**Hand-over after the customer visit**

The customer runs firing practice for air-defence crews. They need a fixed-wing, propeller-driven target drone, unarmed and flown by radio. Each comes with a display stand, because the same aircraft goes to exhibitions. They want 150 sets a year. It is a middle-priced product: aircraft will be lost, so cost matters, but not above reliability.

**Flight**
- One hour in the air, from 90 to 150 km/h.
- The structure must stand 6 g.
- Take-off mass 25 kg at most, the limit of their flying permit. This includes fuel and 2 kg of wheel legs.
- It must show up on radar from ahead and be easy to see by eye.
- It carries a range-safety transponder.
- The engine must stop on command, and also if the radio link is lost.
- It stands in full sun at 40 °C.

**Training equipment**
- Up to 3 kg and 1.5 litres, on four M4 screws at 96 x 84 mm. It must also fly with none aboard.

**Wheel legs (theirs, removable)**
- Steered nose leg: 10 mm spigot, four M4 on a 26 mm circle.
- Main legs: four M6, 80 mm across by 52 mm along. The wheels touch down 65 mm ahead of the pattern's middle.

**Size**
- Span up to 2.2 m and length up to 2.3 m. The wings come off for transport, and no wing may then be longer than 1.1 m.

**Display**
- Wheels off, shown as if in a gentle climbing turn at about waist height. The stand covers no more than 0.9 x 1.0 m of floor and isn't fixed down.

**Our side**
- We have the usual light-airframe workshop: machining, sheet and tube work, welding, woodwork, printing, plastics forming, laminating and painting. Outside suppliers do castings, mouldings, extrusions, electronics and model-aircraft equipment.

## Design

**What the brief turns into**

Stations are millimetres aft of the nose tip. The worst case is 6 g. I size for 28 kg, not 25, because the mass tally below comes out high: 28 x 9.81 x 6 = 1,650 N of lift.

The wing has 1.31 m², counted through the body. At 90 km/h that asks for a lift coefficient of 275 N / (383 Pa x 1.31 m²) = 0.55. At 150 km/h, 6 g asks for about 1.2, close to where such a thin wing stalls, so the air can hardly load it further.

**Engine behind, small wing in front**

The radar reflector, air-speed probe and training equipment all want the nose, so the propeller goes to the tail. A normal tailplane would then need booms round a 550 mm propeller. Reaching past station 2,000 from a wing that starts at 882, they would break the 1.1 m limit unless they came off too. A foreplane at station 466 needs none. Fins on the wing tips stand clear of the propeller.

Cruise takes about 2 kW at the shaft. An hour on batteries at 180 Wh/kg would weigh 11 kg; 5 litres of petrol weigh 3.8 kg. So the engine is a 60 cc flat twin giving 5.7 N·m at 7,500 rpm, or 4.5 kW. At 150 km/h I expect 56 N of drag, which is 2.3 kW in the air and about 3.6 kW at the shaft. The 405 mm pitch would advance at 182 km/h without slip, which leaves room for it.

The cylinders stand behind the body, so each side is cut away from station 1,680 and a ramp leads air to the fins. Four rubber mounts carry the engine. A slack steel loop round each cylinder holds it if a mount tears.

**Balancing an empty nose**

I estimate the neutral point at station 1,128 and the balance point at 1,070. Five 4 mm steel plates, 2 kg in all, fill the equipment's place when it is absent. Without them the balance moves back by 2 x 865 / 19 = 91 mm and the aircraft is unstable. Equipment of 2 to 3 kg replaces the plates on the same screws; anything lighter needs ballast to 2 kg.

**Skins for 150 aircraft a year**

Each aircraft has 18 thin shells, hatches and ledges, so 2,700 a year. Glass-epoxy would be lighter and stiffer, but that is about eleven lay-ups and cures every working day. Vacuum-formed ABS takes minutes: 2 mm on the body, 1.2 mm on wings and fins. It also lets radar through to the 110 mm lens in the nose. Forming asks for shells split at their widest line, with draft, so the belly's sides lean in by 2.6°.

ABS is soft, so a frame inside takes the local loads and holds the shells in shape. Laser-cut birch plywood frames, keels, decks and ribs (the tip ribs are aluminium) locate each other by tabs and half laps. Sawn spruce strips stiffen the seams and wing skins. The wing skins are bonded at 40 °C, so that they lie taut up to there; full sun heats them further, which is to be tested. In ABS each degree more adds about 2,200 MPa x 0.00009 = 0.2 MPa, so six degrees reach the 1.2 MPa at which I expect them to buckle. Whatever their material, they must be bonded at the temperature measured on them in the sun, and the bonds checked for the pull when cold. Control surfaces and foreplane are printed in ASA, which needs no tooling for their hinge pockets and cells.

**Wings that slide off**

A one-piece wing breaks the 1.1 m limit. Each half therefore slides onto an aluminium tube, 35 x 2 mm and 801 mm long.

- **Tube:** each wing outside the body takes 700 N of the lift, which acts 360 mm outboard of the root and about 410 mm from the keel. That is 286 N·m on 1,619 mm³, or 177 MPa, against about 240 MPa yield for 6061-T6.
- **Spar at the tube's end:** 386 N at 0.242 m gives 93 N·m. The spruce caps are 20 x 6 mm with centres 45 mm apart, so they see 17 MPa, against about 35 MPa that spruce bears in compression.
- **Skins:** stringers should raise their buckling stress to 1.2 MPa, against about 1.0 MPa at 28 kg. This is an estimate to test, and one degree above the bonding temperature uses up the difference.

A 10 mm pin 180 mm behind the tube sets each wing's angle. A collar's set screw locks it, reached through the rear hatch. The foreplane slides onto a 10 mm rod of 7075-T6, and a dowel in each panel has the same lock. With its elevator down, a panel gives at most about 100 N at 150 km/h; at 185 mm from the saddle that is 188 MPa in the rod, against about 480 MPa yield.

**Eight servos of one type**

One sealed servo does everything: 0.8 N·m continuous, 2.4 N·m peak. On wing and foreplane a 26 mm arm drives a 39 mm horn, which gives 1.2 and 3.6 N·m.

| Axis | Needs, estimated | Has, continuous / peak |
|---|---|---|
| Flap or aileron, 20° at 150 km/h | 0.7 N·m | 1.2 / 3.6 |
| Elevator | 0.25 N·m | 1.2 / 3.6 |
| Nose wheel, turned standing | 0.95 N·m | 0.8 / 2.4 |
| Throttle | carburettor spring, to be measured | 0.8 / 2.4 |

The nose wheel exceeds the continuous rating only while it is turned at a standstill. The steering post runs in two 16 mm polymer bushes, and its flange takes the wheel's load. The throttle rod is nylon, so it carries no ignition noise into the servo.

**Power, stopping and fuel**

Two 6 Ah packs feed the servos: 12 Ah / 9.6 A = 75 minutes. The electronics and the ignition have a pack each. The ignition passes a normally open relay, which a watchdog holds only while both autopilot and command receiver report well. A stop command, a lost link or a dead supply opens it.

The tank lies between two windowless frames, and its bay drains through the belly. Leads pass the frames in grommets. The aileron's lead runs through a conduit wide enough for its plug, and all wing plugs meet under the rear hatch.

**A stand on the main-leg pattern**

A cradle would hide the belly and press on thin skin. The main legs' four M6 bosses are already strong, and free when the wheels are off, so the stand bolts there: 10° nose up, 9° banked.

The balance point is forward of the bosses, which puts it 0.61 m ahead of the legs' knees. That gives 206 N x 0.61 m / 2 = 63 N·m per leg. The 16 x 1.5 mm tube of the base would see 277 MPa and yield. A 20 x 4 mm tube would see 92 MPa, but a visitor may lean on the nose tip, 1.66 m ahead of the knees. I take a third of his weight, 250 N: 63 + 250 x 1.66 / 2 = 271 N·m. That tube would then see 396 MPa. The legs' 28 x 4 mm stainless tube sees 170 MPa, against about 210 MPa yield.

Nor may he tip the stand. A base of 0.75 x 0.86 m without ballast would go over at about 150 N. This one is 0.89 x 0.99 m, ends 0.73 m behind the nose tip, and has a 9.4 kg steel bar welded across its back. Airframe, stand and bar hold it down with 206 N x 0.33 m + 131 N x 0.58 m + 92 N x 0.93 m = 230 N·m, so it tips at about 310 N on the nose tip, and at about 330 N on a fin. With 250 N on the nose tip the gear mount takes 379 N·m. On its screws alone that is 379 / 2 / 0.084 m = 2.3 kN at each outer one, or 75 MPa on 5 x 6 mm of keel, about all that birch plywood bears. The glue helps, but the keels need doublers there, which aren't in the model yet. The head's 3 mm wall, which its 40 mm stub bends, has still to be worked out. The exhibit weighs 21 + 23 = 44 kg.

**Putting it together**

Keels, gear mount, frames and decks are bonded first, then the lower shell, the wing-tube sleeve and the upper shell. The fuselage goes on its stand. The servos of elevators and throttle, the electronics and the tank enter through three hatches, followed by engine and propeller. Wings and foreplane slide on and are locked. The packs are strapped in last, before the nose goes on with six screws. Fuelling and charging are done from outside.

**Check against the brief**

| Target | Verdict |
|---|---|
| Span 2.2 m, length 2.3 m | Met: 1.90 m and 2.02 m |
| Wing off, 1.1 m | Met: 0.91 m along the span with its pin, 0.98 m fore and aft with its fin; corner to corner it is 1.3 m |
| Take-off mass 25 kg | Missed: 21 kg airframe + 2 kg legs + 3.8 kg fuel = 27 kg, or 28 kg with 3 kg of equipment |
| 6 g | Tube, caps and foreplane rod hold on paper, the skins only up to their bonding temperature; skins, bonds and printed parts to be tested |
| One hour | Batteries 75 minutes; fuel use to be tested |
| 90 to 150 km/h | To be tested |
| Equipment 3 kg, 1.5 litres, or none | Room and screws met: about 2 litres, or the steel plates; its mounting at 6 g to be tested |
| Wheel legs | Both patterns met: four M4 on 26 mm round a 10 mm bore, and four M6 at 80 x 52 mm. The bore is 4 mm deep, so the spigot's length must be asked for; lifting the nose at take-off to be tested |
| Radar, visibility, transponder | Lens, orange paint and transponder fitted; radar range to be tested |
| Engine stop | Relay and watchdog specified, but the power board is still drawn bare; to be tested |
| 40 °C sun | Missed on paper by the wing skins; the rest to be tested |
| Stand 0.9 x 1.0 m, waist height | Met: 0.89 x 0.99 m, mounting face 0.78 m up; for a visitor leaning on the nose, the keels need doublers and the stand's head has still to be worked out, then both are to be tested |
| Middle price, 150 sets a year | Not costed; that and the machine hours for 1,500 ASA prints a year must be worked out before release |

The mass is the main fault. Formed ABS is part of the price, and lighter skins are the first place to look. 28 - 25 = 3 kg must come off: by wing and body skins of glass-epoxy, at about five lay-ups a day, and by fuelling only for the measured hour. Whether that is enough has to be worked out.

The foreplane is small, so slow flight leans on raised flaps, most of all with 3 kg in the nose. On show, more than about 310 N pressed down on the nose tip still tips the stand, so visitors must be kept off it. That stays open: the stand has no barrier, and the customer must be asked to provide one.

The model below doesn't have the lighter skins yet. Next:

1. Get the aircraft under its permit limit; this holds up release.
2. Settle the bonding temperature before the first wing is built; the model needn't wait for it.
3. Add the keels' doublers and work out the stand's head, then test the gear mount with 250 N on the nose tip before the first exhibition.

design.py (build123d, millimetres) builds the pieces and their assembly, and ends with product, the parts list, where each made piece names the folder of its shop programs. Its other words: bodies: what moves as one, the first standing still; joins: how the copies of a body hold; joints: a tree, each at 0 in the pose drawn; loops: pins that close a linkage; cables: drawn only; order: each copy with the way it comes from, and how far; show: about six seconds of the product at work; yearly: how many are made in a year; spec: the ratings, loads, sizes and flows of such a product; drives: what moves each axis; tools: tool points with their payload. Part 1 of 4:

FILE: design.py
"""Canard target drone with a pusher engine, bolted to its display stand."""
import math
from collections import namedtuple

from build123d import *

# The airframe's own axes: X aft from the nose tip, Y to starboard, Z up from the thrust line.
PORT, STARBOARD = -1, 1
SIDES = (PORT, STARBOARD)
UPPER, LOWER = 1, -1
BOND, SEAM = 0.1, 0.18  # bond lines: at large, and between two formed skins
SLOT_PLAY, PRINT_PLAY = 0.2, 0.3  # of a tab in its slot, and of a piece in a printed hole
CLEAR = {3: 3.4, 4: 4.5, 5: 5.5, 6: 6.6}  # clearance holes
PLY_THIN, PLY, PLY_THICK = 4, 6, 9

# Fuselage: station, half width, height, depth, fullness above and below the seam
HULL = [(8, 12, 12, 12, 2, 2), (20, 20, 19, 19, 2, 2), (50, 37, 34, 32, 2, 2.1), (100, 58, 53, 49, 2, 2.2), (170, 80, 72, 67, 2.1, 2.3),
        (270, 99, 87, 81, 2.2, 2.4), (370, 105, 92, 85, 2.3, 2.4), (460, 105, 92, 85, 2.3, 2.4), (700, 105, 92, 87, 2.3, 2.6), (860, 105, 92, 97, 2.3, 3.2),
        (990, 105, 92, 111, 2.3, 3.7), (1160, 105, 92, 117, 2.3, 3.8), (1320, 105, 92, 117, 2.3, 3.8), (1735, 105, 92, 107, 2.3, 3.8), (1790, 102, 89, 104, 2.3, 3.7),
        (1835, 94, 80, 101, 2.3, 3.5)]
NOSE_START, NOSE_JOINT, TAIL = HULL[0][0], 370, HULL[-1][0]
SHELL = 2
BELLY_DRAFT = 2.6
SEAM_GAP, TIP_DOME_R, TIP_MOUTH = 0.3, 13, 4.5
TIP_SPIGOT, TIP_SPIGOT_LENGTH, PITOT_BARB, PITOT_BARB_LENGTH, PITOT_BORE = 19, 6, 4, 9, 2.5  # for a 3 mm hose
SPIGOT_FROM, SPIGOT_TO, SPIGOT_WALL, SPIGOT_RIB, SPIGOT_LEAD = 350, 398, 3, (12, 11), (3, 1)
NOSE_SCREW_X, UPPER_NOSE_SCREWS, LOWER_NOSE_SCREWS = 388, (0.04, 0.23, 0.77, 0.96), (1.24, 1.76)  # ahead of the nose frame
NOSE_INSERT = (5, 4, 6)  # heat-set, M4: outside, thread, length
LENS_X, LENS_D, LENS_SEAT = 155, 110, 34  # radar lens and its two frames
HOSE_HOLE, HOSE_Y = 7, (54, 60)  # in each lens frame
# The payload bay runs from the rear lens frame to the packs, and holds 2 litres. A payload goes on the frame's four nut plates in place of
# the trim plates, which keep the balance point ahead of the neutral point (station 1128) while the bay is empty
TRIM_PLATES, TRIM_THICK, TRIM_PLAY, TRIM_BORE, TRIM_SCREWS, TRIM_SLOT = 5, 4, 2, 80, (96, 84), 16
PAYLOAD_X, PAYLOAD_SOCKET_X, SOCKET_TONGUE = 240, 283, (18, 24)

# Hatches on top
HATCH_X, HATCH, HATCH_R, HATCH_GAP = (650, 1060, 1550), (350, 160), 25, 0.5
LEDGE, LEDGE_OPENING, LEDGE_R = (370, 180), (308, 146), 16
HATCH_SCREW = (164, 45)
AERIAL_X, AERIAL_THREAD, PANEL_PLAY = 858, 10, 0.2
JACK_X, JACK_Z, JACK_THREAD = 610, -15, 8  # the charge socket sits under the longeron
FILLER_X, FILLER_Z, FILLER_THREAD = 1226, 26, 10  # fuel valve on the starboard side
SWITCH_X, SWITCH_Z, SWITCH_D, SWITCH_HOLE, SWITCH_DEPTH = (705, 745, 785), 26, 20, 20.25, 24  # round rockers on the starboard side
SWITCH_POLES, BLADE_PITCH, POLE_PITCH = (2, 2, 1), 7, 8  # two masters and the ignition's

# The tail is cut away at each cylinder, between hood and belly, and a ramp leads the cooling air in to the fins
SCALLOP_X, SCALLOP_HALF, SCALLOP_Y, SCALLOP_R = 1680, 36, 62, 8
CHEEK_FLOOR, CHEEK_LAP = 4.5, 6

# Frames, keels and decks
FRAME_X, FIREWALL_X = (400, 836, 1246, 1480), 1800
CORNER_R, DECK_RIM = 10, 12
NOSE_WINDOW, NOSE_LEAD_AT, NOSE_LEAD_HOLE, OPEN_FRAME_TOP, OPEN_FRAME_Y = (140, 84), (60, -45), 12, 38, 72
FRAME_GROMMET, FUEL_GROMMET, SPARK_GROMMET = (20, 16), (16, 12), (34, 16)  # hole and bore; the plug caps pass the last one's hole
LOOM_AT, CROWN_Z = (-82, 25), 72
LONGERON, LONGERON_END, LONGERON_Y, LONGERON_Z = (4, 16), SCALLOP_X - CHEEK_LAP - 2, 102.6, 2
DECK_Z, DECK_HALF, DECK_TAB, DECK_TAB_Y = -25, 92, 30, 40
SHELF_FROM, SHELF_HALF, DECK_LEAD_AT, DECK_LEAD_HOLE = 292, 58, (646, 60), 16
FLOOR_Z, FLOOR_HALF, FLOOR_TAB, FLOOR_CHAMFER, FLOOR_WINDOW = -73, 76, 60, 30, (150, 60)
CHOCK, CHOCK_PLAY, PAD, PAD_Z = (80, 60), 7, (60, 30, 10), -31  # foam pads take up the tank's tolerance and swell
KEEL_Y, KEEL_TOP, KEEL_TAB, KEEL_TAB_Z, KEEL_LAP_Z = 54, -44, 30, -75, -77
KEEL_WINDOWS, KEEL_WINDOW = (1560, 1650, 1740), (64, 30)
REAR_DECK_Z, REAR_DECK_HALF, REAR_DECK_END, REAR_DECK_WINDOW = KEEL_TOP + PLY_THIN, KEEL_Y + PLY, 1785, (100, 70)
THROTTLE_SHELF_FROM, THROTTLE_SHELF_HALF, POST_X, SMALL_TAB = 1628, 30, 1635, 24
VENT_AT, VENT_HOLE = (1430, 25), 5.2
BAY_DRAINS = ((900, 8), (1238, 8))  # station and size: the tank bay is shut off by its frames, sealed with epoxy, and aired and drained through the belly

# Wing, in its own plane: NACA four-digit symmetric section
WING_Z, INCIDENCE = -78, 1.2
ROOT_Y, TIP_Y = 105, 941
WING_ROOT, WING_TIP = (882, 1825, 66), (1349, 1740, 30)  # leading edge, trailing edge, thickness
SKIN = 1.2
WING_EDGE = SKIN + BOND  # half thickness of the trailing edge
FILLET_SPAN, FILLET_RISE, FILLET_LEAD = 80, 22, 6  # root fillet
SKIN_SPAN, ROOT_GAP, TRAIL_TRIM, TRIM_RUN_OUT = (60, TIP_Y + 6), 0.5, 1, 14  # before it is trimmed to fuselage and fin
CUT_OUT_R, POCKET_R = 6.5, 5
RIBS = [(107, PLY), (215, PLY_THIN), (392, PLY_THICK), (569, PLY_THIN), (750, PLY_THIN), (922, 6)]  # inboard face and thickness
RIB_WINDOWS = [[(950, 1100)], [(1010, 1150), (1320, 1430)], [(1110, 1210), (1345, 1470)], [(1200, 1285), (1345, 1470)],
               [(1295, 1355), (1410, 1540)], [(1380, 1430), (1495, 1605)]]  # from and to
SERVO_RIBS = (0, 3)  # those that carry the flap's and the aileron's servo
RIB_RIM, RIB_TAIL, WEB_THICK = 6, 28, 12
LEAD_X, CONDUIT, CONDUIT_END = (1528, 1505), (16, 14), 590  # where the flap's and the aileron's lead leave the root; outside and bore
# The wing is built for 6 g. An I-spar of spruce caps on a plywood web follows the thickest line, and meets the joiner's end in the joiner rib.
# Stringers keep the skins from buckling, and a nose strip backs their seam. All lie at fractions of the chord
SPAR_AT, SPAR_CAP, SPAR_TAB = 0.27, (20, 6), 24
STRINGER, STRINGER_FROM, STRINGER_LENGTH, STRINGERS_AT = (5, 5), 210, 700, {UPPER: (0.14, 0.41, 0.53, 0.65, 0.77), LOWER: (0.14, 0.41, 0.77)}
SHORT_STRINGER_LENGTH, SHORT_STRINGER_AT = 367.5, 0.59  # in the lower skin, up to the aileron's servo
NOSE_STRIP_FROM, NOSE_STRIP_LENGTH, NOSE_STRIP_DEPTH = 114, 918, 10.5
# The joiner floats in its sleeves between a stop in each wing. A wing is held by its incidence pin, which a collar's screw locks
JOINER_X, JOINER_D, JOINER_WALL, JOINER_LENGTH, LEAD_IN = 1280, 35, 2, 801, 1
SLEEVE_BORE, SLEEVE_D, SLEEVE_STOP_D = 35.2, 37, 44
PIN_X, PIN_D, PIN_LENGTH, PIN_GROOVE, PIN_GROOVE_AT = JOINER_X + 180, 10, 180, (7, 6), 9  # the groove's diameter and width
COLLAR, COLLAR_THREAD, SET_SCREW_LENGTH = (20, 10), 5, 8  # DIN 705 A10

# Control surfaces. A hinge line is its station at the root, that root's y, and its forward sweep.
WING_HINGE_LINE, CANARD_HINGE_LINE = (1748, ROOT_Y, 5), (605, 95, 10)
HINGE_GAP, END_GAP, CUT_OUT_GAP, NOSE_BEVEL = 1, 2.5, 5.5, 25
FLAP_SPAN, AILERON_SPAN, ELEVATOR_SPAN = (119, 514), (517, 912), (106, 400)
FLAP_HINGES, AILERON_HINGES, ELEVATOR_HINGES = (135, 315, 495), (540, 655, 775, 895), (150, 250, 350)
LARGE_HINGE, SMALL_HINGE = (4.8, 20), (3, 13)  # shank and its reach from the pin
FLAP_HORN_Y, AILERON_HORN_Y, WING_ROD_REACH = 155, 615, 180
HORN, HORN_THICK, HORN_BLADE, HORN_TOP, HORN_NECK, HORN_EYE = 39, 4, (7, 23), (6.5, 5.2), 10, 5
LEVER_THICK, LEVER_HUB, LEVER_SQUARE, JOURNAL_D = 6, 18, 6, 8  # a lever is clamped on the square end of its journal
LEVER_LUG, LEVER_SLIT, CLAMP_AT, CLAMP_THREAD = (14, 16), 2, 11, 3

# Tip fin, inside its skin: height over the wing's plane, leading edge, trailing edge, thickness
FIN = [(-57, 1441, 1705, 5), (-51, 1430, 1712, 10), (-40, 1412, 1719, 13), (0, 1351, 1739, 16), (16, 1362, 1746, 16), (44, 1400, 1759, 15),
       (238, 1657, 1854, 9), (249, 1673, 1856, 7), (255, 1684, 1851, 4)]
FIN_SCREWS, FIN_THREAD, FIN_BUSH_D = ((1467, 22, 30), (1677, 17, 22)), 4, (12, 10)  # station, bush length, screw length
FIN_FLANGE = (25, 3)  # on the front bush: it seats on the tip rib, and takes the fin's bending
FIN_SPAR_SPAN, FIN_SPAR_WIDTH, FIN_SPAR_SLOPE = (-20, 200), 32, 44  # from the front screw along the thickest line

# Foreplane
CANARD_Z, CANARD_ROOT_Y, CANARD_TIP_Y = 31, CANARD_HINGE_LINE[1], 465
CANARD_ROOT, CANARD_TIP, CANARD_EDGE = (466, 680, 24), (458, 556, 12), 0.7
CANARD_WALL, CANARD_CELL_END, CANARD_LAND_Y = 1.3, 440, 98
CANARD_SPAR_X, CANARD_SPAR_D, CANARD_SPAR_LENGTH = 497, 10, 660  # it floats between the floors of its holes
DOWEL_X, DOWEL_LENGTH = 575, 80  # grooved and locked like a wing's pin
SADDLE_Y, SADDLE_SPAN, SADDLE_TOP, SADDLE_WINDOW = 66, (474, 590), 46, (80, 26)
# Elevator shaft, along the hinge line from the foreplane's root
SHAFT_FROM, BRACKET_AT, TONGUE_SPAN, SHAFT_D, TONGUE, SHAFT_HOLE = -39, -30, (9, 36), 10, 4, 12
BRACKET_WIDTH, BRACKET_TAB, ELEVATOR_BOSS, BOSS_SPAN, BOSS_NOTCH = 28, 16, 15, (9, 39), 11
TONGUE_THREAD, TONGUE_SCREW_AT, TONGUE_SCREW_SEAT, TONGUE_COUNTERBORE = 3, sum(TONGUE_SPAN) / 2, 5.2, 6.2
SHAFT_BUSH, POST_BUSH = (JOURNAL_D, 10, 7, 15), (16, 18, 12, 24)  # bore, outside, length, flange

# Standard servo (40 x 20, holes on 48 x 10, 25-tooth spline) and M3 ball links
SERVO_BODY, SERVO_OFFSET, SERVO_DEPTH, SERVO_TOP = (40, 20), 10, 18, 8
SERVO_FLANGE, SERVO_HOLES, SERVO_POCKET, SERVO_PILOT, LEAD_NOTCH = (54.5, 19, 2.5), (48, 10), (41, 21), 1.6, 3.5
SERVO_PLATE, SERVO_PLATE_ARM, SKIN_POCKET = (76, 44), 60, (62, 28)
SPLINE_D, SPLINE_TEETH, SPLINE_TOP = 5.9, 25, 13.5
ARM, ARM_THICK, ARM_TOP, LINK_THREAD = 26, 4, 15.5, 3
BALL_D, BALL_LENGTH, ROD_END_REACH, ROD_SHORT_OF_BALL, ROD_D, ROD_THREAD = 7, 8, 18, 10, 3, 14
BALL_Z = ARM_TOP + BALL_LENGTH / 2
SHORT_REACH, ELEVATOR_SERVO = 82, (530, 32)

# Steering post. The removable nose leg bolts to its flange with four M4, centred by a 10 mm pilot
STEER_X, BLOCK, BLOCK_SCREWS, BLOCK_TOP_SCREW = 425, (40, 50, 46), (36, 26), (12, 18)
POST_FLANGE, POST_FOOT, LEG_PILOT, LEG_CIRCLE, LEG_THREAD, POST_THREAD = (36, 8), -86, (10, 4), 26, 4, (3, 11)
SPACER_D, SPACER_BORE, POST_PLAY, POST_END_PLAY = 20, 17, 2, 0.7

# Main-gear hard point, which the stand bolts to. The legs that it takes for flight rake forward to their wheels.
GEAR_X, GEAR_SCREWS, GEAR_THREAD, GEAR_FACE = 1346, (52, 80), 6, -119
GEAR_PLATE, GEAR_PLATE_TOP, GEAR_BOSS, GEAR_WINDOW, GEAR_WINDOW_R = (100, 2 * KEEL_Y, 10), -96, 18, (50, 44), 8
GEAR_SIDE_SCREWS, GEAR_SIDE_THREAD = (-42, 0, 42), 5  # through each keel

# Engine: 60 cc flat twin, M6 mounts on 80 x 70; propeller hub with a 10 mm pilot and four M5
ISOLATOR, ISOLATOR_HOLES = (20, 20), (80, 70)
ENGINE_X = FIREWALL_X + PLY_THICK + ISOLATOR[1]
BACK_PLATE, CYLINDER_X, CYLINDER_FINS, PLUG_CAP_Y = (100, 90, 5), {PORT: 1882, STARBOARD: 1896}, 58, 124
EXHAUST_Y, EXHAUST_Z, SILENCER, SILENCER_SCREWS = 72, -31, (52, 44, 52), 36
CARB_X, CARB_Z, CARB_TOP, CARB_SCREWS, THROTTLE_RANGE = 1862, 33, 55, ((12, 12), (-12, -12)), 75
THROTTLE_BALL_Z, THROTTLE_REACH, THROTTLE_SLOT = 64, 197, (20, 10)
FUEL_AT = (46, 60)
RESTRAINT_AT, RESTRAINT_HOLE = (55, 16), 3  # a slack steel loop round each cylinder holds the engine if a mount tears
PROP_X, PROP_D, PROP_PITCH, PROP_HUB, PROP_TURN = 2000, 550, 405, (48, 24), 44
PROP_BLADE = [(20, 30, 17), (55, 36, 13), (100, 45, 9), (150, 46, 7), (200, 40, 5.5), (245, 30, 4), (268, 19, 2.6), (PROP_D / 2, 9, 1.5)]  # radius, chord, thickness
PROP_PILOT, PROP_CIRCLE, PROP_WASHER, WASHER_EDGE = 10, 29, (44, 5), 1

# Tank, packs and electronics
TANK_X, TANK, TANK_R, TANK_WALL, STOPPER_X, STOPPER_D = HATCH_X[1], (294, 138, 146), 25, 3, 1110, 32
STRAP_WIDTH, STRAP_THICK, STRAP_SLOT, TANK_STRAPS, PACK_STRAP_Y = 20, 1.2, (22, 4), (970, 1170), 24
PACK_HEIGHT, PACKS = 45, ((138, 30), (138, 30), (138, 25), (100, 17))  # length and width, across the shelf: two for the servos, electronics, ignition
PACKS_WIDTH = sum(width for _, width in PACKS)
PACK_X = SHELF_FROM + PACKS_WIDTH / 2
TRANSPONDER, PATCH_AT, PATCH = (PACKS_WIDTH, 96, 24), (480, -48), (44, 44, 8)  # its aerial looks down through the belly
BOARD_X, BOARD, BOARD_THICK, BOARD_HOLES, STANDOFF = 609, (102, 88), 1.6, (72, 79), 10
SERVO_SOCKETS = [(11, -34 + 7 * k) for k in range(8)]
BOARD_SOCKETS = {"pack 1": (-46, -24), "switch 1": (-21, -24), "pack 2": (-46, 2), "switch 2": (-21, 2), "autopilot": (33, -6), "receiver": (44, -12),
                 "ignition pack": (-26, 37), "ignition switch": (-15, 37), "ignition": (-4, 37)}
TRAY_X, TRAY, TRAY_THICK, TRAY_HOLES, DAMPER = 732, (136, 120), 3, (120, 104), (10, 12)
UNITS = {"Autopilot": ((-20, 0), (78, 46, 16)), "Satellite receiver": ((45, 0), (36, 36, 14)), "Command receiver": ((0, -42), (56, 26, 14)),
         "Telemetry radio": ((0, 42), (70, 28, 15))}  # place on the tray and size
UNIT_SCREW_INSET, UNIT_SOCKET_INSET = 7, 6
IGNITION_X, IGNITION = 1590, (70, 50, 28)
WING_PLUGS_AT, WING_PLUG, SOCKET_LEAD_Z = ((1530, 30), (1508, 42)), (10, 6, 14), -51  # flap and aileron

# Display stand, in the floor's axes
PITCH, BANK = 10, 9  # nose up, port wing down
HEAD_AT, HEAD, HEAD_R = (0, 87, 752), (80, 186, 30), 5
STUB, STUB_HEIGHT, TOP_PLATE = 40, 12, (100, 50, 5)
BASE, BASE_R, BASE_TUBE = (870, 970), 32, 16
BALLAST_BAR = (400, 100, 30)  # across the back of the base, against a visitor leaning on the nose
RAIL_X, RUNG_Y = 129, BASE[1] / 6
LEG_TUBE, LEG_BEND = 28, 56
LEG_HEEL_Y, LEG_KNEE, LEG_TOP_SPAN, LEG_TOP_HALF = 272, (93, 452, 268), (-50, 212), 15
HEAD_WALL, HEAD_CAP, HEAD_ACCESS, BASE_WALL, LEG_WALL, COPE_EAR = 3, 2, 12, 1.5, 4, 3.5
LEG_PLUG_SHANK, LEG_PLUG_HEAD, LEG_PLUG_SQUEEZE = 8, 2, 0.6

# ---------------------------------------------------------------- surfaces and places

X, Y, Z = Vector(1, 0, 0), Vector(0, 1, 0), Vector(0, 0, 1)
ON_BASE, UNDER = (Align.CENTER, Align.CENTER, Align.MIN), (Align.CENTER, Align.CENTER, Align.MAX)
Hole = namedtuple("Hole", "place d depth")  # from the place's origin, along its -z


def steps(a, b, count, power=1):
    return [a + (b - a) * (k / count) ** power for k in range(count + 1)]


def between(a, b, f):
    return tuple(u + (v - u) * f for u, v in zip(a, b))


def corners(size):
    return [(i * size[0] / 2, j * size[1] / 2) for i in (-1, 1) for j in (-1, 1)]


def root_of(f, low, high):
    """Where f changes its sign."""
    sign = f(low) > 0
    for _ in range(30):
        middle = (low + high) / 2
        low, high = (middle, high) if (f(middle) > 0) == sign else (low, middle)
    return low


def eased(rows, x):
    """The row at x, on curves through the given rows that never overshoot them."""
    k = max(0, min(sum(row[0] <= x for row in rows) - 1, len(rows) - 2))

    def rate(i, j):
        return (rows[i + 1][j] - rows[i][j]) / (rows[i + 1][0] - rows[i][0])

    def slope(i, j):
        if i in (0, len(rows) - 1):
            return rate(min(i, len(rows) - 2), j)
        p, q = rate(i - 1, j), rate(i, j)
        return 2 * p * q / (p + q) if p * q > 0 else 0

    h = rows[k + 1][0] - rows[k][0]
    t = (x - rows[k][0]) / h
    return [(1 + 2 * t) * (1 - t) ** 2 * rows[k][j] + t * (1 - t) ** 2 * h * slope(k, j) + t * t * (3 - 2 * t) * rows[k + 1][j] + t * t * (t - 1) * h * slope(k + 1, j)
            for j in range(1, len(rows[0]))]


def normal(surface, u, v):
    return (surface(u + 1e-4, v) - surface(u - 1e-4, v)).cross(surface(u, v + 0.05) - surface(u, v - 0.05)).normalized()


def inset(surface, u, v, depth, axis):
    """The point that lies depth under a surface, in the same section across axis."""
    out = normal(surface, u, v)
    flat = out - axis * out.dot(axis)
    return surface(u, v) - flat * (depth / flat.length ** 2)


def curve(points):
    return Edge.make_spline([Vector(p) for p in points], parameters=list(range(len(points))))


def closed(points, *more):
    """A curve through the points, closed by straight lines through more."""
    return Wire([curve(points), *Wire.make_polygon([points[-1], *more, points[0]], close=False).edges()])


def band(outer, inner):
    """A wall's section between two curves."""
    return Wire([curve(outer), Edge.make_line(outer[-1], inner[-1]), curve(inner[::-1]), Edge.make_line(inner[0], outer[0])])


def facing(at, out, x=None):
    """A place with its z along out, and its x as near to x as can be."""
    out = Vector(out).normalized()
    x = Vector(x) if x is not None else X if abs(out.X) < 0.9 else Y
    return Plane(at, x_dir=x - out * x.dot(out), z_dir=out).location


def point(place, *at):
    return (place * Pos(*at)).position if at else place.position


def way(place, *along):
    return point(place, *along) - place.position


def drill(holes):
    for hole in holes:
        with Locations(hole.place):
            Cylinder(hole.d / 2, hole.depth, align=UNDER, mode=Mode.SUBTRACT)


def cut_slots(places, width, height, play=SLOT_PLAY):
    with Locations(*places):
        Rectangle(width + play, height + play, mode=Mode.SUBTRACT)


def cut_holes(places, d):
    with Locations(*places):
        Circle(d / 2, mode=Mode.SUBTRACT)


def across(x):
    """A frame's place: its x to starboard, its y up, its thickness aft."""
    return Plane.YZ.offset(x).location


def lengthwise(side, y, thick):
    """A rib's place: its x aft, its y up, its thickness from y outboard."""
    return Plane.XZ.offset(-max(side * y, side * (y + thick))).location


def hull_surface(turn, x):
    """turn: 0 the starboard seam, 0.5 the crown, 1 the port seam, 1.5 the keel."""
    half, top, depth, n_top, n_bottom = eased(HULL, x)
    c, s = math.cos(turn * math.pi), math.sin(turn * math.pi)
    n, high = (n_top, top) if s >= 0 else (n_bottom, depth)
    r = (abs(c) ** n + abs(s) ** n) ** (-1 / n)
    z = high * r * s
    return Vector(x, (half + min(z, 0) * math.tan(math.radians(BELLY_DRAFT))) * r * c, z)


def hull_arc(x, depth, upper):
    """Points from seam to seam, depth under the skin."""
    points = [inset(hull_surface, t + (not upper), x, depth, X) for t in steps(0, 1, 24)]
    return [Vector(p.X, p.Y, p.Z if 0 < k < 24 else 0) for k, p in enumerate(points)]


def hull_half_width(x, z):
    half, top, depth, n_top, n_bottom = eased(HULL, x)
    n, high = (n_top, top) if z >= 0 else (n_bottom, depth)
    return (half + min(z, 0) * math.tan(math.radians(BELLY_DRAFT))) * max(1 - abs(z / high) ** n, 0) ** (1 / n)


def on_hull(x, turn):
    return facing(hull_surface(turn, x), normal(hull_surface, turn, x))


def under_hull(x, turn, depth, d):
    """Where a flat face, d across, comes up against the hollow side of a wall that ends depth under the skin."""
    place = on_hull(x, turn)

    def local(t):
        return point(place.inverse(), *inset(hull_surface, t, x, depth, X))
    return place * Pos(0, 0, min(local(root_of(lambda t: abs(local(t).Y) - d / 2, turn, turn + side / 10)).Z for side in SIDES))


def turn_at(x, z, side):
    turn = root_of(lambda t: hull_surface(t, x).Z - z, -0.5, 0.5)
    return turn if side == STARBOARD else 1 - turn


def hull_stations(first, last, count):
    """Stations at even steps along the skin."""
    fine = steps(first, last, 400)
    run = [0]
    for a, b in zip(fine, fine[1:]):
        run.append(run[-1] + (hull_surface(0, b) - hull_surface(0, a)).length)
    rows = list(zip(run, fine))
    return [eased(rows, s)[0] for s in steps(0, run[-1], count)]


def add_hull_half(first, last, count, upper):
    """The wall from one station to another, down to the seam."""
    loft([Face(band(hull_arc(x, 0, upper), hull_arc(x, SHELL, upper))) for x in hull_stations(first, last, count)])
    split(bisect_by=Plane.XY.offset(SEAM / 2 if upper else -SEAM / 2), keep=Keep.TOP if upper else Keep.BOTTOM)


def hull_face(x, depth, thick=0):
    """The section that fits depth under the skin from x to x + thick."""
    halves = [[min((p.Y, p.Z), (q.Y, q.Z), key=lambda v: math.hypot(*v)) for p, q in zip(hull_arc(x, depth, upper), hull_arc(x + thick, depth, upper))]
              for upper in (True, False)]
    return Face(Wire([curve(halves[0]), curve(halves[1])]))


def crown_band(depth, length):
    """A strip of the parallel upper fuselage, depth under the skin, about x = 0."""
    section = band(*(hull_arc(HATCH_X[0], d, True) for d in (depth, depth + SHELL)))
    return Solid.make_loft([Pos(x - HATCH_X[0], 0, 0) * section for x in steps(-length / 2, length / 2, 6)])


def naca(u):
    """Half thickness of a section 1 thick, at the fraction u of its chord."""
    return 5 * (0.2969 * math.sqrt(u) - 0.126 * u - 0.3516 * u ** 2 + 0.2843 * u ** 3 - 0.1036 * u ** 4)


def foil(section, s, edge):
    """Station and height at s, the signed root of the chord fraction."""
    lead, trail, thick = section
    return lead + (trail - lead) * s * s, math.copysign(thick * naca(s * s) + edge * s * s, s)


def foil_height(section, x, edge):
    return foil(section, math.sqrt(max((x - section[0]) / (section[1] - section[0]), 0)), edge)[1]


def foil_point(section_at, s, span, depth, edge):
    def surface(u, at):
        x, z = foil(section_at(at), u, edge)
        return Vector(x, at, z)
    return inset(surface, s, span, depth, Y)


def foil_arc(section_at, span, depth, edge):
    """Points from the leading to the trailing edge, depth under the upper surface."""
    return [foil_point(section_at, s, span, depth, edge) for s in steps(0, 1, 24, 1.25)]


def foil_wire(section, span, edge):
    return closed([(x, span, z) for x, z in (foil(section, s, edge) for s in steps(-1, 1, 40))])


def wing_section(y, upper=False):
    lead, trail, thick = between(WING_ROOT, WING_TIP, (y - ROOT_Y) / (TIP_Y - ROOT_Y))
    fillet = max(1 - (y - ROOT_Y) / FILLET_SPAN, 0) ** 2.5
    return lead - FILLET_LEAD * fillet, trail, thick + 2 * FILLET_RISE * fillet * upper


def wing_height(x, y, upper=False):
    return foil_height(wing_section(abs(y), upper), x, WING_EDGE)


def wing_arc(y, upper, depth):
    return foil_arc(lambda at: wing_section(at, upper), y, depth, WING_EDGE)


PANEL_Y = ROOT_Y + FILLET_SPAN


def wing_loft(section, strips=1):
    """The root fillet and the straight-tapered panel, from a section for each y."""
    panel = Solid.make_loft([section(y) for y in steps(PANEL_Y, SKIN_SPAN[1], strips)], ruled=True)
    return Solid.make_loft([section(y) for y in steps(SKIN_SPAN[0], PANEL_Y, 14)]).fuse(panel)


def panel_line(s):
    """The ends of the straight line that runs along the inside of the panel's skin at s."""
    return [foil_point(wing_section, s, y, SKIN + BOND, WING_EDGE) for y in (PANEL_Y, TIP_Y)]


def under_skin(u, y, side=STARBOARD, face=UPPER):
    """A place on that line at the fraction u of the chord: its x outboard along it, its z out through the skin."""
    def flipped(v):
        return Vector(v.X, side * v.Y, face * v.Z)

    s = math.sqrt(u)
    (a, b), before, behind = panel_line(s), *(sum(panel_line(s + step), Vector()) for step in (-0.001, 0.001))
    return facing(flipped(a + (b - a) * ((y - a.Y) / (b.Y - a.Y))), flipped((behind - before).cross(b - a)), flipped(b - a))


def sweep_at(u):
    run = way(under_skin(u, PANEL_Y), 1, 0, 0)
    return math.atan2(run.X, run.Y)


def nose_strip_place(side):
    """On the strip's back face at its root: its x outboard, its z toward the leading edge."""
    a, b = (Vector(p.X, side * p.Y) for p in panel_line(0))
    run = (b - a).normalized()
    ahead = Z.cross(run) * side
    back = a - ahead * NOSE_STRIP_DEPTH
    return facing(back + run * ((side * NOSE_STRIP_FROM - back.Y) / run.Y), ahead, run)


def fin_section(z):
    k = max(0, min(sum(row[0] <= z for row in FIN) - 1, len(FIN) - 2))
    return between(FIN[k][1:], FIN[k + 1][1:], (z - FIN[k][0]) / (FIN[k + 1][0] - FIN[k][0]))


def fin_arc(z, outside):
    return foil_arc(fin_section, z, -outside, 0)


def canard_section(y):
    return between(CANARD_ROOT, CANARD_TIP, (y - CANARD_ROOT_Y) / (CANARD_TIP_Y - CANARD_ROOT_Y))


def hinge_x(line, y):
    return line[0] - (y - line[1]) * math.tan(math.radians(line[2]))


def on_hinge(line, y, side=STARBOARD):
    """A place on a hinge line: its x aft, its y along the line to starboard."""
    return Pos(hinge_x(line, y), side * y, 0) * Rot(0, 0, side * line[2])


TILT = Pos(HEAD_AT) * Rot(0, 0, 90) * Rot(0, PITCH, 0)
HEAD_UNDER = GEAR_FACE - HEAD[2]
AIR = TILT * Rot(BANK, 0, 0) * Pos(-GEAR_X, 0, -HEAD_UNDER)
WING = Pos(JOINER_X, 0, WING_Z) * Rot(0, INCIDENCE, 0) * Pos(-JOINER_X, 0, 0)
CANARD = Pos(0, 0, CANARD_Z)
TURNED_OVER = {PORT: Rot(180, 0, 0), STARBOARD: Location()}  # a symmetric section serves both sides


def root_line(upper):
    """Where a wing skin meets the fuselage, in plan. The belly widens upward, so the skin's higher face decides."""
    def edge(s, y):
        return foil_point(lambda at: wing_section(at, upper), s, y, 0 if upper else SKIN, WING_EDGE)

    def clear(s, y):
        p = edge(s, y)
        p = point(WING, p.X, y, p.Z if upper else -p.Z)
        return y - ROOT_GAP - hull_half_width(p.X, p.Z)

    spans = [(s, root_of(lambda y: clear(s, y), SKIN_SPAN[0], ROOT_Y + 5)) for s in map(math.sin, steps(0.005, math.pi / 2 - 0.035, 36))]
    return [(edge(s, y).X, y) for s, y in spans]


def tip_line(upper):
    """Where a wing skin meets the fin, in plan."""
    stations = [foil(WING_TIP, s, 0)[0] - TRAIL_TRIM * s for s in steps(1, 0.06, 12)]
    return [(x, TIP_Y - ROOT_GAP - SKIN - max(foil_height(fin_section(z), x + 2, 0) for z in (0, (1 if upper else -1) * wing_height(x, TIP_Y)))) for x in stations]


def skin_cut_out():
    """The corners of the cut-out for flap and aileron, from the root outward."""
    ends = FLAP_SPAN[0] - CUT_OUT_GAP, AILERON_SPAN[1] + CUT_OUT_GAP
    return [(wing_section(ends[0])[1] - TRAIL_TRIM, ends[0]), *((hinge_x(WING_HINGE_LINE, y) - HINGE_GAP, y) for y in ends), (wing_section(ends[1])[1] - TRAIL_TRIM, ends[1])]


def wing_servo(side, horn_y):
    """A wing servo's place on the inside of the lower skin: its z down, its x forward."""
    hinge = on_hinge(WING_HINGE_LINE, horn_y, side)
    middle = hinge * Pos(-WING_ROD_REACH - SERVO_OFFSET, side * ARM, 0)
    feet = [point(middle, *at) for at in corners(SERVO_PLATE)]
    a, b, c, d = feet = [p - Z * (wing_height(p.X, p.Y) - SKIN - BOND) for p in feet]
    up = (d - a).cross(b - c).normalized()
    centre = (a + b + c + d) / 4
    centre += up * max((p - centre).dot(up) for p in feet)
    return facing(centre, -up, way(hinge, -1, 0, 0)) * Pos(-SERVO_OFFSET, 0, 0)


def on_shaft(side, along):
    """A place on an elevator's shaft: its z outboard, its x up."""
    hinge = CANARD * on_hinge(CANARD_HINGE_LINE, CANARD_ROOT_Y, side)
    return facing(point(hinge, 0, side * along, 0), way(hinge, 0, side, 0), Z)


def on_horn(side, y):
    """A horn's place: its x aft, its y up, its thickness about the hinge line's point."""
    return WING * on_hinge(WING_HINGE_LINE, y, side) * Rot(90, 0, 0) * Pos(0, 0, -HORN_THICK / 2)


# A servo, its arm and its rod to a far ball, which turns about the pivot's z. A ball's screw comes in along the ball's -z.
Link = namedtuple("Link", "name servo arm far pivot range")


def wing_link(name, side, horn_y):
    hinge, servo = WING * on_hinge(WING_HINGE_LINE, horn_y, side), WING * wing_servo(side, horn_y)
    far = facing(point(hinge, 0, -side * (HORN_THICK + BALL_LENGTH) / 2, -HORN), way(hinge, 0, -side, 0))
    return Link(name, servo, servo * Rot(0, 0, -90 * side), far, facing(hinge.position, way(hinge, 0, 1, 0)), [-20, 20])


SIDE_NAME = {PORT: "port", STARBOARD: "starboard"}
LEVER_AT = BRACKET_AT - 1 - BOND - LEVER_THICK
ELEVATOR_LEVERS = [on_shaft(side, LEVER_AT) * Rot(0, 0, 180) for side in SIDES]
STEERING_LEVER = Pos(STEER_X, 0, DECK_Z + ARM_TOP - LEVER_THICK) * Rot(0, 0, 90)
STEERING_SERVO = Pos(STEER_X + SHORT_REACH, 0, DECK_Z)
THROTTLE_SHELF_Z = THROTTLE_BALL_Z - BALL_Z
THROTTLE_SERVO = Pos(CARB_X - THROTTLE_REACH, 0, THROTTLE_SHELF_Z)
IDLE = Rot(0, 0, -90 + THROTTLE_RANGE / 2)  # the rod pulls the throttle open, and the carburettor's spring shuts it
THROTTLE_LEVER = Pos(CARB_X, 0, THROTTLE_BALL_Z - BALL_LENGTH / 2) * IDLE


def elevator_link(side, lever):
    servo = Pos(ELEVATOR_SERVO[0], side * ELEVATOR_SERVO[1], DECK_Z)
    pivot = facing(on_shaft(side, 0).position, way(on_shaft(side, 0), 0, 0, side))
    return Link(f"{SIDE_NAME[side]} elevator", servo, servo * Rot(0, 0, 90 * side), lever * Pos(HORN, 0, -BALL_LENGTH / 2) * Rot(180, 0, 0), pivot, [-15, 20])


LINKS = [*(wing_link(f"{SIDE_NAME[side]} flap", side, FLAP_HORN_Y) for side in SIDES),
         *(wing_link(f"{SIDE_NAME[side]} aileron", side, AILERON_HORN_Y) for side in SIDES),
         *(elevator_link(side, lever) for side, lever in zip(SIDES, ELEVATOR_LEVERS)),
         Link("nose steering", STEERING_SERVO, STEERING_SERVO * Rot(0, 0, 90), STEERING_LEVER * Pos(ARM, 0, LEVER_THICK + BALL_LENGTH / 2), STEERING_LEVER, [-30, 30]),
         Link("throttle", THROTTLE_SERVO, THROTTLE_SERVO * IDLE, THROTTLE_LEVER * Pos(ARM, 0, BALL_LENGTH / 2), THROTTLE_LEVER * Rot(180, 0, 0), [0, THROTTLE_RANGE])]


def balls(link):
    return link.arm * Pos(ARM, 0, BALL_Z), link.far


def rod_ends(link):
    """Each rod end's place: its x toward the other."""
    near, far = balls(link)
    return [facing(a.position, b.position - a.position, way(a, 0, 0, 1)) * Rot(0, -90, 0) for a, b in ((near, far), (far, near))]


def rod_place(link):
    near, far = balls(link)
    return facing((near.position + far.position) / 2, far.position - near.position)


def servo_screws(servo):
    return [servo * Pos(SERVO_OFFSET + x, y, SERVO_FLANGE[2]) for x, y in corners(SERVO_HOLES)]


def cut_servo_pocket(x, y):
    with Locations((x + SERVO_OFFSET, y)):
        RectangleRounded(*SERVO_POCKET, 1, mode=Mode.SUBTRACT)
        with Locations((SERVO_POCKET[0] / 2, 0)):
            SlotOverall(2 * LEAD_NOTCH, LEAD_NOTCH, mode=Mode.SUBTRACT)
        cut_holes(corners(SERVO_HOLES), SERVO_PILOT)


def through_shell(place, d):
    return Hole(place * Pos(0, 0, 2), d, 2 * SHELL + 5)


NOSE_SCREWS = [on_hull(NOSE_SCREW_X, turn) for turn in UPPER_NOSE_SCREWS + LOWER_NOSE_SCREWS]
HATCH_TURN = root_of(lambda t: hull_surface(t, HATCH_X[0]).Y - HATCH_SCREW[1], 0, 0.5)
HATCH_SPOTS = [(Pos(end * HATCH_SCREW[0] - HATCH_X[0], 0, 0), turn) for end in (-1, 1) for turn in (HATCH_TURN, 1 - HATCH_TURN)]
HATCH_SCREWS = [shift * on_hull(HATCH_X[0], turn) for shift, turn in HATCH_SPOTS]
PANEL_SPOTS = [(AERIAL_X, 0.5), (FILLER_X, turn_at(FILLER_X, FILLER_Z, STARBOARD)), (JACK_X, turn_at(JACK_X, JACK_Z, PORT)),
               *((x, turn_at(x, SWITCH_Z, STARBOARD)) for x in SWITCH_X)]
AERIAL, FILLER, JACK, *SWITCHES = [on_hull(*spot) for spot in PANEL_SPOTS]
PIN_Z, *LEAD_Z = [point(WING, x, 0, 0).Z for x in (PIN_X, *LEAD_X)]
PIN_FROM, DOWEL_FROM = [wall - BOND - COLLAR[1] / 2 - PIN_GROOVE_AT for wall in (KEEL_Y, SADDLE_Y)]
SPAR_SWEEP = sweep_at(SPAR_AT)
GEAR_BOSSES = [(GEAR_X + x, y) for x, y in corners(GEAR_SCREWS)]
GEAR_SIDE_Z = GEAR_PLATE_TOP - GEAR_PLATE[2] / 2
BLOCK_TOP = DECK_Z - PLY
BLOCK_TOP_HOLES = [(BLOCK_TOP_SCREW[0], side * BLOCK_TOP_SCREW[1]) for side in SIDES]
BLOCK_MIDDLE = BLOCK_TOP - BLOCK[2] / 2
BLOCK_HOLES = [(y, BLOCK_MIDDLE + z) for y, z in corners(BLOCK_SCREWS)]
BRACKETS = [on_shaft(side, BRACKET_AT) * Rot(0, 0, -90) for side in SIDES]
FRAME_GROMMETS = [LOOM_AT, (0, CROWN_Z)]
TRAY_Z = DECK_Z + DAMPER[1]
BOARD_Z = DECK_Z + STANDOFF
TANK_TOP = FLOOR_Z + TANK[2]
CHOCK_X = [TANK_X + end * (TANK[0] / 2 + CHOCK_PLAY + PLY / 2) for end in (-1, 1)]
FIN_SPAR = Pos(FIN_SCREWS[0][0], 0, 0) * Rot(0, -FIN_SPAR_SLOPE, 0)
PROPELLER = facing((PROP_X, 0, 0), X, Z) * Rot(0, 0, -PROP_TURN)
PROP_HOLES = [(PROP_CIRCLE / 2 * math.cos(math.radians(a)), PROP_CIRCLE / 2 * math.sin(math.radians(a))) for a in range(45, 360, 90)]


def from_side(x, z, side, d, depth):
    return Hole(facing((x, side * (ROOT_Y + 2), z), Y * side), d, depth)


def upper_shell_holes():
    return [*(through_shell(place, CLEAR[4]) for place in NOSE_SCREWS[:len(UPPER_NOSE_SCREWS)]), through_shell(AERIAL, AERIAL_THREAD + PANEL_PLAY),
            through_shell(FILLER, FILLER_THREAD + PANEL_PLAY), *(through_shell(place, SWITCH_HOLE) for place in SWITCHES),
            *(from_side(x, CANARD_Z, side, d + 0.5, 20) for x, d in ((CANARD_SPAR_X, CANARD_SPAR_D), (DOWEL_X, PIN_D)) for side in SIDES),
            *(Hole(on_shaft(side, 15), SHAFT_HOLE, 24) for side in SIDES)]


def lower_shell_holes():
    below = [(STEER_X, 0, POST_FLANGE[0] + POST_PLAY), (*VENT_AT, VENT_HOLE), *((x, 0, d) for x, d in BAY_DRAINS), *((x, y, GEAR_BOSS + 1) for x, y in GEAR_BOSSES)]
    beside = [(JOINER_X, WING_Z, SLEEVE_D + 0.5), (PIN_X, PIN_Z, PIN_D + 0.5), *((x, z, CONDUIT[0]) for x, z in zip(LEAD_X, LEAD_Z))]
    return [*(through_shell(place, CLEAR[4]) for place in NOSE_SCREWS[len(UPPER_NOSE_SCREWS):]), through_shell(JACK, JACK_THREAD + PANEL_PLAY),
            *(Hole(facing((x, y, -eased(HULL, x)[2] - 2), -Z), d, 20) for x, y, d in below),
            *(from_side(x, z, side, d, 45) for x, z, d in beside for side in SIDES)]


def leg_line(side):
    """The corners of a stand leg's centre line: foot, heel, knee, shoulder, tip."""
    foot, under = BASE_TUBE + LEG_TUBE / 2, -STUB_HEIGHT - TOP_PLATE[2] - LEG_TUBE / 2
    return [Vector(-side * RAIL_X, -BASE[1] / 2 + BASE_TUBE, foot), Vector(-side * RAIL_X, LEG_HEEL_Y, foot), Vector(-side * LEG_KNEE[0], *LEG_KNEE[1:]),
            *(point(TILT, x, side * LEG_TOP_HALF, under) for x in LEG_TOP_SPAN[::-1])]


def base_line():
    return [Vector(x * BASE[0] / 2, y * BASE[1] / 2, 0) for x, y in ((0, -1), (1, -1), (1, 1), (0, 1))]


# ---------------------------------------------------------------- fuselage

NOSE_SECTIONS, BODY_SECTIONS = 36, 96


def cut_scallops():
    with BuildSketch(Plane.XZ) as scallop:
        with Locations((TAIL, 0)):
            RectangleRounded(2 * (TAIL - SCALLOP_X), 2 * SCALLOP_HALF, SCALLOP_R)
    extrude(scallop.sketch, amount=2 * ROOT_Y, both=True, mode=Mode.SUBTRACT)


def make_upper_shell():
    with BuildPart() as shell:
        add_hull_half(NOSE_JOINT, TAIL, BODY_SECTIONS, True)
        with BuildSketch(Plane.XY.offset(CANARD_Z)):
            with Locations(*((x, 0) for x in HATCH_X)):
                RectangleRounded(*HATCH, HATCH_R)
        extrude(amount=ROOT_Y, mode=Mode.SUBTRACT)
        cut_scallops()
        drill(upper_shell_holes())
    return shell.part


def make_lower_shell():
    with BuildPart() as shell:
        add_hull_half(NOSE_JOINT, TAIL, BODY_SECTIONS, False)
        cut_scallops()
        drill(lower_shell_holes())
    return shell.part


def hull_side(x, half):
    """Points up the inside of the starboard wall, from half under the seam to half over it."""
    def inner(turn):
        return inset(hull_surface, turn, x, SHELL + 1.5 * BOND, X)
    return [inner(root_of(lambda turn: inner(turn).Z - z, -0.4, 0.4)) for z in steps(-half, half, 12)]


def make_cheek(mirrored):
    """The ramp behind a scallop, with its two walls. It is bonded to the inside of both shells, and ends on the firewall."""
    def ramp(x, half, under=0):
        sunk = (x - SCALLOP_X) / (FIREWALL_X - SCALLOP_X)
        return [Vector(x, p.Y + (SCALLOP_Y - p.Y) * sunk - under, p.Z) for p in hull_side(SCALLOP_X, half)]

    def trough(x):
        return Face(closed(ramp(x, SCALLOP_HALF), (x, 2 * ROOT_Y, SCALLOP_HALF), (x, 2 * ROOT_Y, -SCALLOP_HALF)))

    half = SCALLOP_HALF + CHEEK_LAP
    stations = [SCALLOP_X - CHEEK_LAP, *steps(HULL[-3][0], FIREWALL_X - BOND, 5)]
    with BuildPart() as cheek:
        loft([Face(band(hull_side(x, half), ramp(x, half, CHEEK_FLOOR))) for x in stations], ruled=True)
        loft([trough(SCALLOP_X - CHEEK_LAP / 2), trough(FIREWALL_X + 1)], ruled=True, mode=Mode.SUBTRACT)
        if mirrored:
            mirror(about=Plane.XZ, mode=Mode.REPLACE)
    return cheek.part


def make_starboard_cheek():
    return make_cheek(False)


def make_port_cheek():
    return make_cheek(True)


def make_nose_shell(upper):
    with BuildPart() as shell:
        add_hull_half(NOSE_START, NOSE_JOINT - SEAM_GAP, NOSE_SECTIONS, upper)
    return shell.part


def make_upper_nose_shell():
    return make_nose_shell(True)


def make_lower_nose_shell():
    return make_nose_shell(False)


def make_nose_tip():
    """The point of the nose, which is the pitot mouth. Its z runs forward from its shoulder."""
    rim, bore, barb, mouth = HULL[0][1], PITOT_BORE / 2, PITOT_BARB / 2, TIP_MOUTH / 2
    tail = -TIP_SPIGOT_LENGTH - PITOT_BARB_LENGTH
    with BuildPart() as tip:
        with BuildSketch(Plane.XZ):
            with BuildLine():
                RadiusArc((mouth, NOSE_START), (rim, 0), TIP_DOME_R)
                Polyline((rim, 0), (TIP_SPIGOT / 2, 0), (TIP_SPIGOT / 2, -TIP_SPIGOT_LENGTH), (barb, -TIP_SPIGOT_LENGTH), (barb, tail + 0.5), (barb - 0.5, tail),
                         (bore, tail), (bore, NOSE_START), (mouth, NOSE_START))
            make_face()
        revolve(axis=Axis.Z)
    return tip.part


def make_nose_spigot():
    depth = SHELL + 2 * BOND
    stations = ((SPIGOT_FROM, 0), (NOSE_JOINT, 0), (SPIGOT_TO - SPIGOT_LEAD[0], 0), (SPIGOT_TO, SPIGOT_LEAD[1]))
    with BuildPart() as spigot:
        loft([across(x) * hull_face(x, depth + lead) for x, lead in stations], ruled=True)
        extrude(across(SPIGOT_FROM) * hull_face(SPIGOT_FROM, depth + SPIGOT_WALL), amount=SPIGOT_TO - SPIGOT_FROM, dir=X, mode=Mode.SUBTRACT)
        for screw in NOSE_SCREWS:
            with Locations(screw * Pos((SPIGOT_FROM + SPIGOT_TO) / 2 - NOSE_SCREW_X, 0, -depth - 1.5)):
                Box(SPIGOT_TO - SPIGOT_FROM, SPIGOT_RIB[0], SPIGOT_RIB[1] - depth - 1.5, align=UNDER)
        drill(Hole(screw, NOSE_INSERT[0], SPIGOT_RIB[1] + 1) for screw in NOSE_SCREWS)
    return spigot.part


def frame_face(x, thick):
    return hull_face(x, SHELL + BOND, thick)


LENS_FRAME_X = (LENS_X - LENS_SEAT - PLY, LENS_X + LENS_SEAT)


def make_lens_frame(k):
    with BuildPart() as frame:
        with BuildSketch():
            add(frame_face(LENS_FRAME_X[k], PLY))
            Circle(math.sqrt((LENS_D / 2) ** 2 - LENS_SEAT ** 2) + BOND, mode=Mode.SUBTRACT)
            cut_holes([(HOSE_Y[k], 0)], HOSE_HOLE)
            if k:
                cut_holes(corners(TRIM_SCREWS), CLEAR[4])
        extrude(amount=PLY)
    return frame.part


def make_front_lens_frame():
    return make_lens_frame(0)


def make_rear_lens_frame():
    return make_lens_frame(1)


TRIM_X = LENS_FRAME_X[1] + PLY


def make_trim_plate():
    """An open slot keeps it clear of the pitot hose."""
    with BuildPart() as plate:
        with BuildSketch():
            add(hull_face(TRIM_X, SHELL + TRIM_PLAY))
            Circle(TRIM_BORE / 2, mode=Mode.SUBTRACT)
            SlotCenterPoint((2 * HOSE_Y[1], 0), (HOSE_Y[1], 0), TRIM_SLOT, mode=Mode.SUBTRACT)
            cut_holes(corners(TRIM_SCREWS), CLEAR[4])
        extrude(amount=TRIM_THICK)
    return plate.part


def cut_longeron_notches():
    cut_slots([(side * LONGERON_Y, LONGERON_Z) for side in SIDES], 2 * LONGERON[0], LONGERON[1])


def cut_keel_slots(play=SLOT_PLAY):
    cut_slots([(side * (KEEL_Y + PLY / 2), KEEL_TAB_Z) for side in SIDES], PLY, KEEL_TAB, play)


def make_nose_frame():
    with BuildPart() as frame:
        with BuildSketch():
            add(frame_face(FRAME_X[0], PLY))
            with Locations((0, DECK_Z - PLY + NOSE_WINDOW[1] / 2)):
                RectangleRounded(*NOSE_WINDOW, CORNER_R, mode=Mode.SUBTRACT)
            cut_holes(BLOCK_HOLES, CLEAR[4])
            cut_holes([(side * NOSE_LEAD_AT[0], NOSE_LEAD_AT[1]) for side in SIDES], NOSE_LEAD_HOLE)
        extrude(amount=PLY)
    return frame.part


def cut_tank_bay_frame():
    """What the frames at both ends of the tank bay share. They have no windows, so that vapour stays in the bay."""
    cut_holes(FRAME_GROMMETS, FRAME_GROMMET[0])
    cut_slots([(0, FLOOR_Z - PLY / 2)], FLOOR_TAB, PLY)
    cut_longeron_notches()


def make_tank_frame():
    with BuildPart() as frame:
        with BuildSketch():
            add(frame_face(FRAME_X[1], PLY))
            cut_tank_bay_frame()
            cut_slots([(side * DECK_TAB_Y, DECK_Z - PLY / 2) for side in SIDES], DECK_TAB, PLY)
        extrude(amount=PLY)
    return frame.part

def make_main_frame():
    with BuildPart() as frame:
        with BuildSketch():
            add(frame_face(FRAME_X[2], PLY))
            cut_tank_bay_frame()
            cut_keel_slots()
        extrude(amount=PLY)
    return frame.part


def make_rear_frame():
    """Open at the top, under the rear hatch. The leads to the wings' sockets are laid into its two notches."""
    low, (inner, outer) = (Align.CENTER, Align.MIN), (y for _, y in WING_PLUGS_AT)
    with BuildPart() as frame:
        with BuildSketch():
            add(frame_face(FRAME_X[3], PLY))
            with Locations((0, OPEN_FRAME_TOP)):
                Rectangle(2 * ROOT_Y, ROOT_Y, align=low, mode=Mode.SUBTRACT)
            with Locations((0, KEEL_TOP)):
                RectangleRounded(2 * OPEN_FRAME_Y, 2 * ROOT_Y, CORNER_R, align=low, mode=Mode.SUBTRACT)
            with Locations(*((side * (KEEL_Y + PLY / 2), KEEL_LAP_Z) for side in SIDES)):
                Rectangle(PLY + SLOT_PLAY, ROOT_Y, align=low, mode=Mode.SUBTRACT)
            with Locations(*((side * (inner + outer) / 2, SOCKET_LEAD_Z - LEAD_NOTCH) for side in SIDES)):
                RectangleRounded(outer - inner + 2 * LEAD_NOTCH, ROOT_Y, LEAD_NOTCH, align=low, mode=Mode.SUBTRACT)
            cut_longeron_notches()
        extrude(amount=PLY)
    return frame.part


THROTTLE_ROD_Y = -ARM * (1 + math.cos(math.radians(THROTTLE_RANGE / 2))) / 2


def make_firewall():
    with BuildPart() as frame:
        with BuildSketch():
            add(frame_face(FIREWALL_X, PLY_THICK))
            cut_holes(corners(ISOLATOR_HOLES), CLEAR[6])
            cut_holes([FUEL_AT], FUEL_GROMMET[0])
            cut_holes([(0, 0)], SPARK_GROMMET[0])
            cut_holes(corners([2 * v for v in RESTRAINT_AT]), RESTRAINT_HOLE)
            cut_slots([(side * ROOT_Y, 0) for side in SIDES], 2 * (ROOT_Y - SCALLOP_Y), 2 * SCALLOP_HALF, 0)
            with Locations((THROTTLE_ROD_Y, THROTTLE_BALL_Z)):
                SlotOverall(*THROTTLE_SLOT, mode=Mode.SUBTRACT)
            cut_slots([(0, THROTTLE_SHELF_Z - PLY / 2)], SMALL_TAB, PLY, 2 * SLOT_PLAY)
            cut_keel_slots(2 * SLOT_PLAY)
        extrude(amount=PLY_THICK)
    return frame.part


def belly_inside(x, y):
    """Height of the lower shell's inner face, with its bond line."""
    def inner(turn):
        return inset(hull_surface, turn, x, SHELL + 2 * BOND, X)
    return inner(root_of(lambda turn: inner(turn).Y - y, 1.5, 2)).Z


def make_keel():
    first, last = FRAME_X[2] + PLY, FIREWALL_X
    with BuildPart() as keel:
        with BuildSketch():
            add(Face(closed([(x, belly_inside(x, KEEL_Y + PLY)) for x in steps(first, last, 12)], (last, KEEL_TOP), (first, KEEL_TOP))))
            with Locations(((FRAME_X[2] + last + PLY_THICK) / 2, KEEL_TAB_Z)):
                Rectangle(last + PLY_THICK - FRAME_X[2], KEEL_TAB)
            with Locations((FRAME_X[3] + PLY / 2, KEEL_LAP_Z)):
                Rectangle(PLY + SLOT_PLAY, ROOT_Y, align=(Align.CENTER, Align.MAX), mode=Mode.SUBTRACT)
            with Locations(*((x, KEEL_TAB_Z) for x in KEEL_WINDOWS)):
                SlotOverall(*KEEL_WINDOW, mode=Mode.SUBTRACT)
            cut_holes([(JOINER_X, WING_Z)], SLEEVE_D + SLOT_PLAY)
            cut_holes([(PIN_X, PIN_Z)], PIN_D + SLOT_PLAY)
            cut_holes([(GEAR_X + x, GEAR_SIDE_Z) for x in GEAR_SIDE_SCREWS], CLEAR[GEAR_SIDE_THREAD])
        extrude(amount=PLY)
    return keel.part


def make_longeron():
    with BuildPart() as longeron:
        Box(LONGERON_END - FRAME_X[0] - PLY, *LONGERON, align=(Align.MIN, Align.CENTER, Align.CENTER))
    return longeron.part


def add_strip(first, last, half, y=0):
    with Locations(((first + last) / 2, y)):
        Rectangle(last - first, 2 * half)


def cut_strap_notches(stations, inside, outside):
    cut_slots([(x, side * (outside + SLOT_PLAY / 2)) for x in stations for side in SIDES], STRAP_SLOT[0], 2 * (outside - inside))


SADDLE_TABS = (SADDLE_SPAN[0] + SMALL_TAB, SADDLE_SPAN[1] - SMALL_TAB)


def make_front_deck():
    """Carries three servos, the board and the tray, and runs on into the nose as the packs' shelf."""
    with BuildPart() as deck:
        with BuildSketch():
            add_strip(FRAME_X[0] + PLY, FRAME_X[1], DECK_HALF)
            add_strip(SHELF_FROM, FRAME_X[1], SHELF_HALF)
            for side in SIDES:
                add_strip(FRAME_X[1], FRAME_X[1] + PLY, DECK_TAB / 2, side * DECK_TAB_Y)
            add_strip(SHELF_FROM - SOCKET_TONGUE[0], SHELF_FROM, SOCKET_TONGUE[1] / 2)
            cut_slots([(PAYLOAD_SOCKET_X, 0)], WING_PLUG[1], WING_PLUG[0])
            cut_slots([(SHELF_FROM + PACKS_WIDTH + PLY / 2, side * PACK_STRAP_Y) for side in SIDES], PLY, STRAP_SLOT[0], 0)
            cut_holes([(STEER_X, 0)], POST_BUSH[3] + POST_PLAY)
            cut_holes([(STEER_X + x, y) for x, y in BLOCK_TOP_HOLES], CLEAR[4])
            cut_holes([(DECK_LEAD_AT[0], side * DECK_LEAD_AT[1]) for side in SIDES], DECK_LEAD_HOLE)
            for link in LINKS[4:7]:
                cut_servo_pocket(link.servo.position.X, link.servo.position.Y)
            cut_slots([(x, side * (SADDLE_Y + PLY / 2)) for x in SADDLE_TABS for side in SIDES], SMALL_TAB, PLY)
            for side in SIDES:
                at = on_shaft(side, BRACKET_AT + PLY / 2).position
                cut_slots([Pos(at.X, at.Y) * Rot(0, 0, side * CANARD_HINGE_LINE[2])], BRACKET_TAB, PLY)
            for x, holes in ((BOARD_X, BOARD_HOLES), (TRAY_X, TRAY_HOLES)):
                with Locations((x, 0)):
                    cut_holes(corners(holes), CLEAR[3])
                    RectangleRounded(*(size - 2 * DECK_RIM for size in holes), CORNER_R, mode=Mode.SUBTRACT)
        extrude(amount=PLY)
    return deck.part


def make_tank_floor():
    first, last = FRAME_X[1] + PLY, FRAME_X[2]
    with BuildPart() as floor:
        with BuildSketch() as plan:
            add_strip(first, last, FLOOR_HALF)
            chamfer(plan.vertices().group_by(Axis.X)[0], FLOOR_CHAMFER)
            add_strip(FRAME_X[1], last + PLY, FLOOR_TAB / 2)
            cut_strap_notches(TANK_STRAPS, TANK[1] / 2, FLOOR_HALF)
            cut_slots([(x, 0) for x in CHOCK_X], PLY, FLOOR_TAB)
            with Locations((sum(TANK_STRAPS) / 2, 0)):
                SlotOverall(*FLOOR_WINDOW, mode=Mode.SUBTRACT)
        extrude(amount=PLY)
    return floor.part


def make_tank_chock():
    """Stands in the floor at each end of the tank."""
    with BuildPart() as chock:
        with BuildSketch() as face:
            Rectangle(*CHOCK, align=(Align.CENTER, Align.MIN))
            fillet(face.vertices().group_by(Axis.Y)[-1], CORNER_R)
            Rectangle(FLOOR_TAB, 2 * PLY)
        extrude(amount=PLY)
    return chock.part
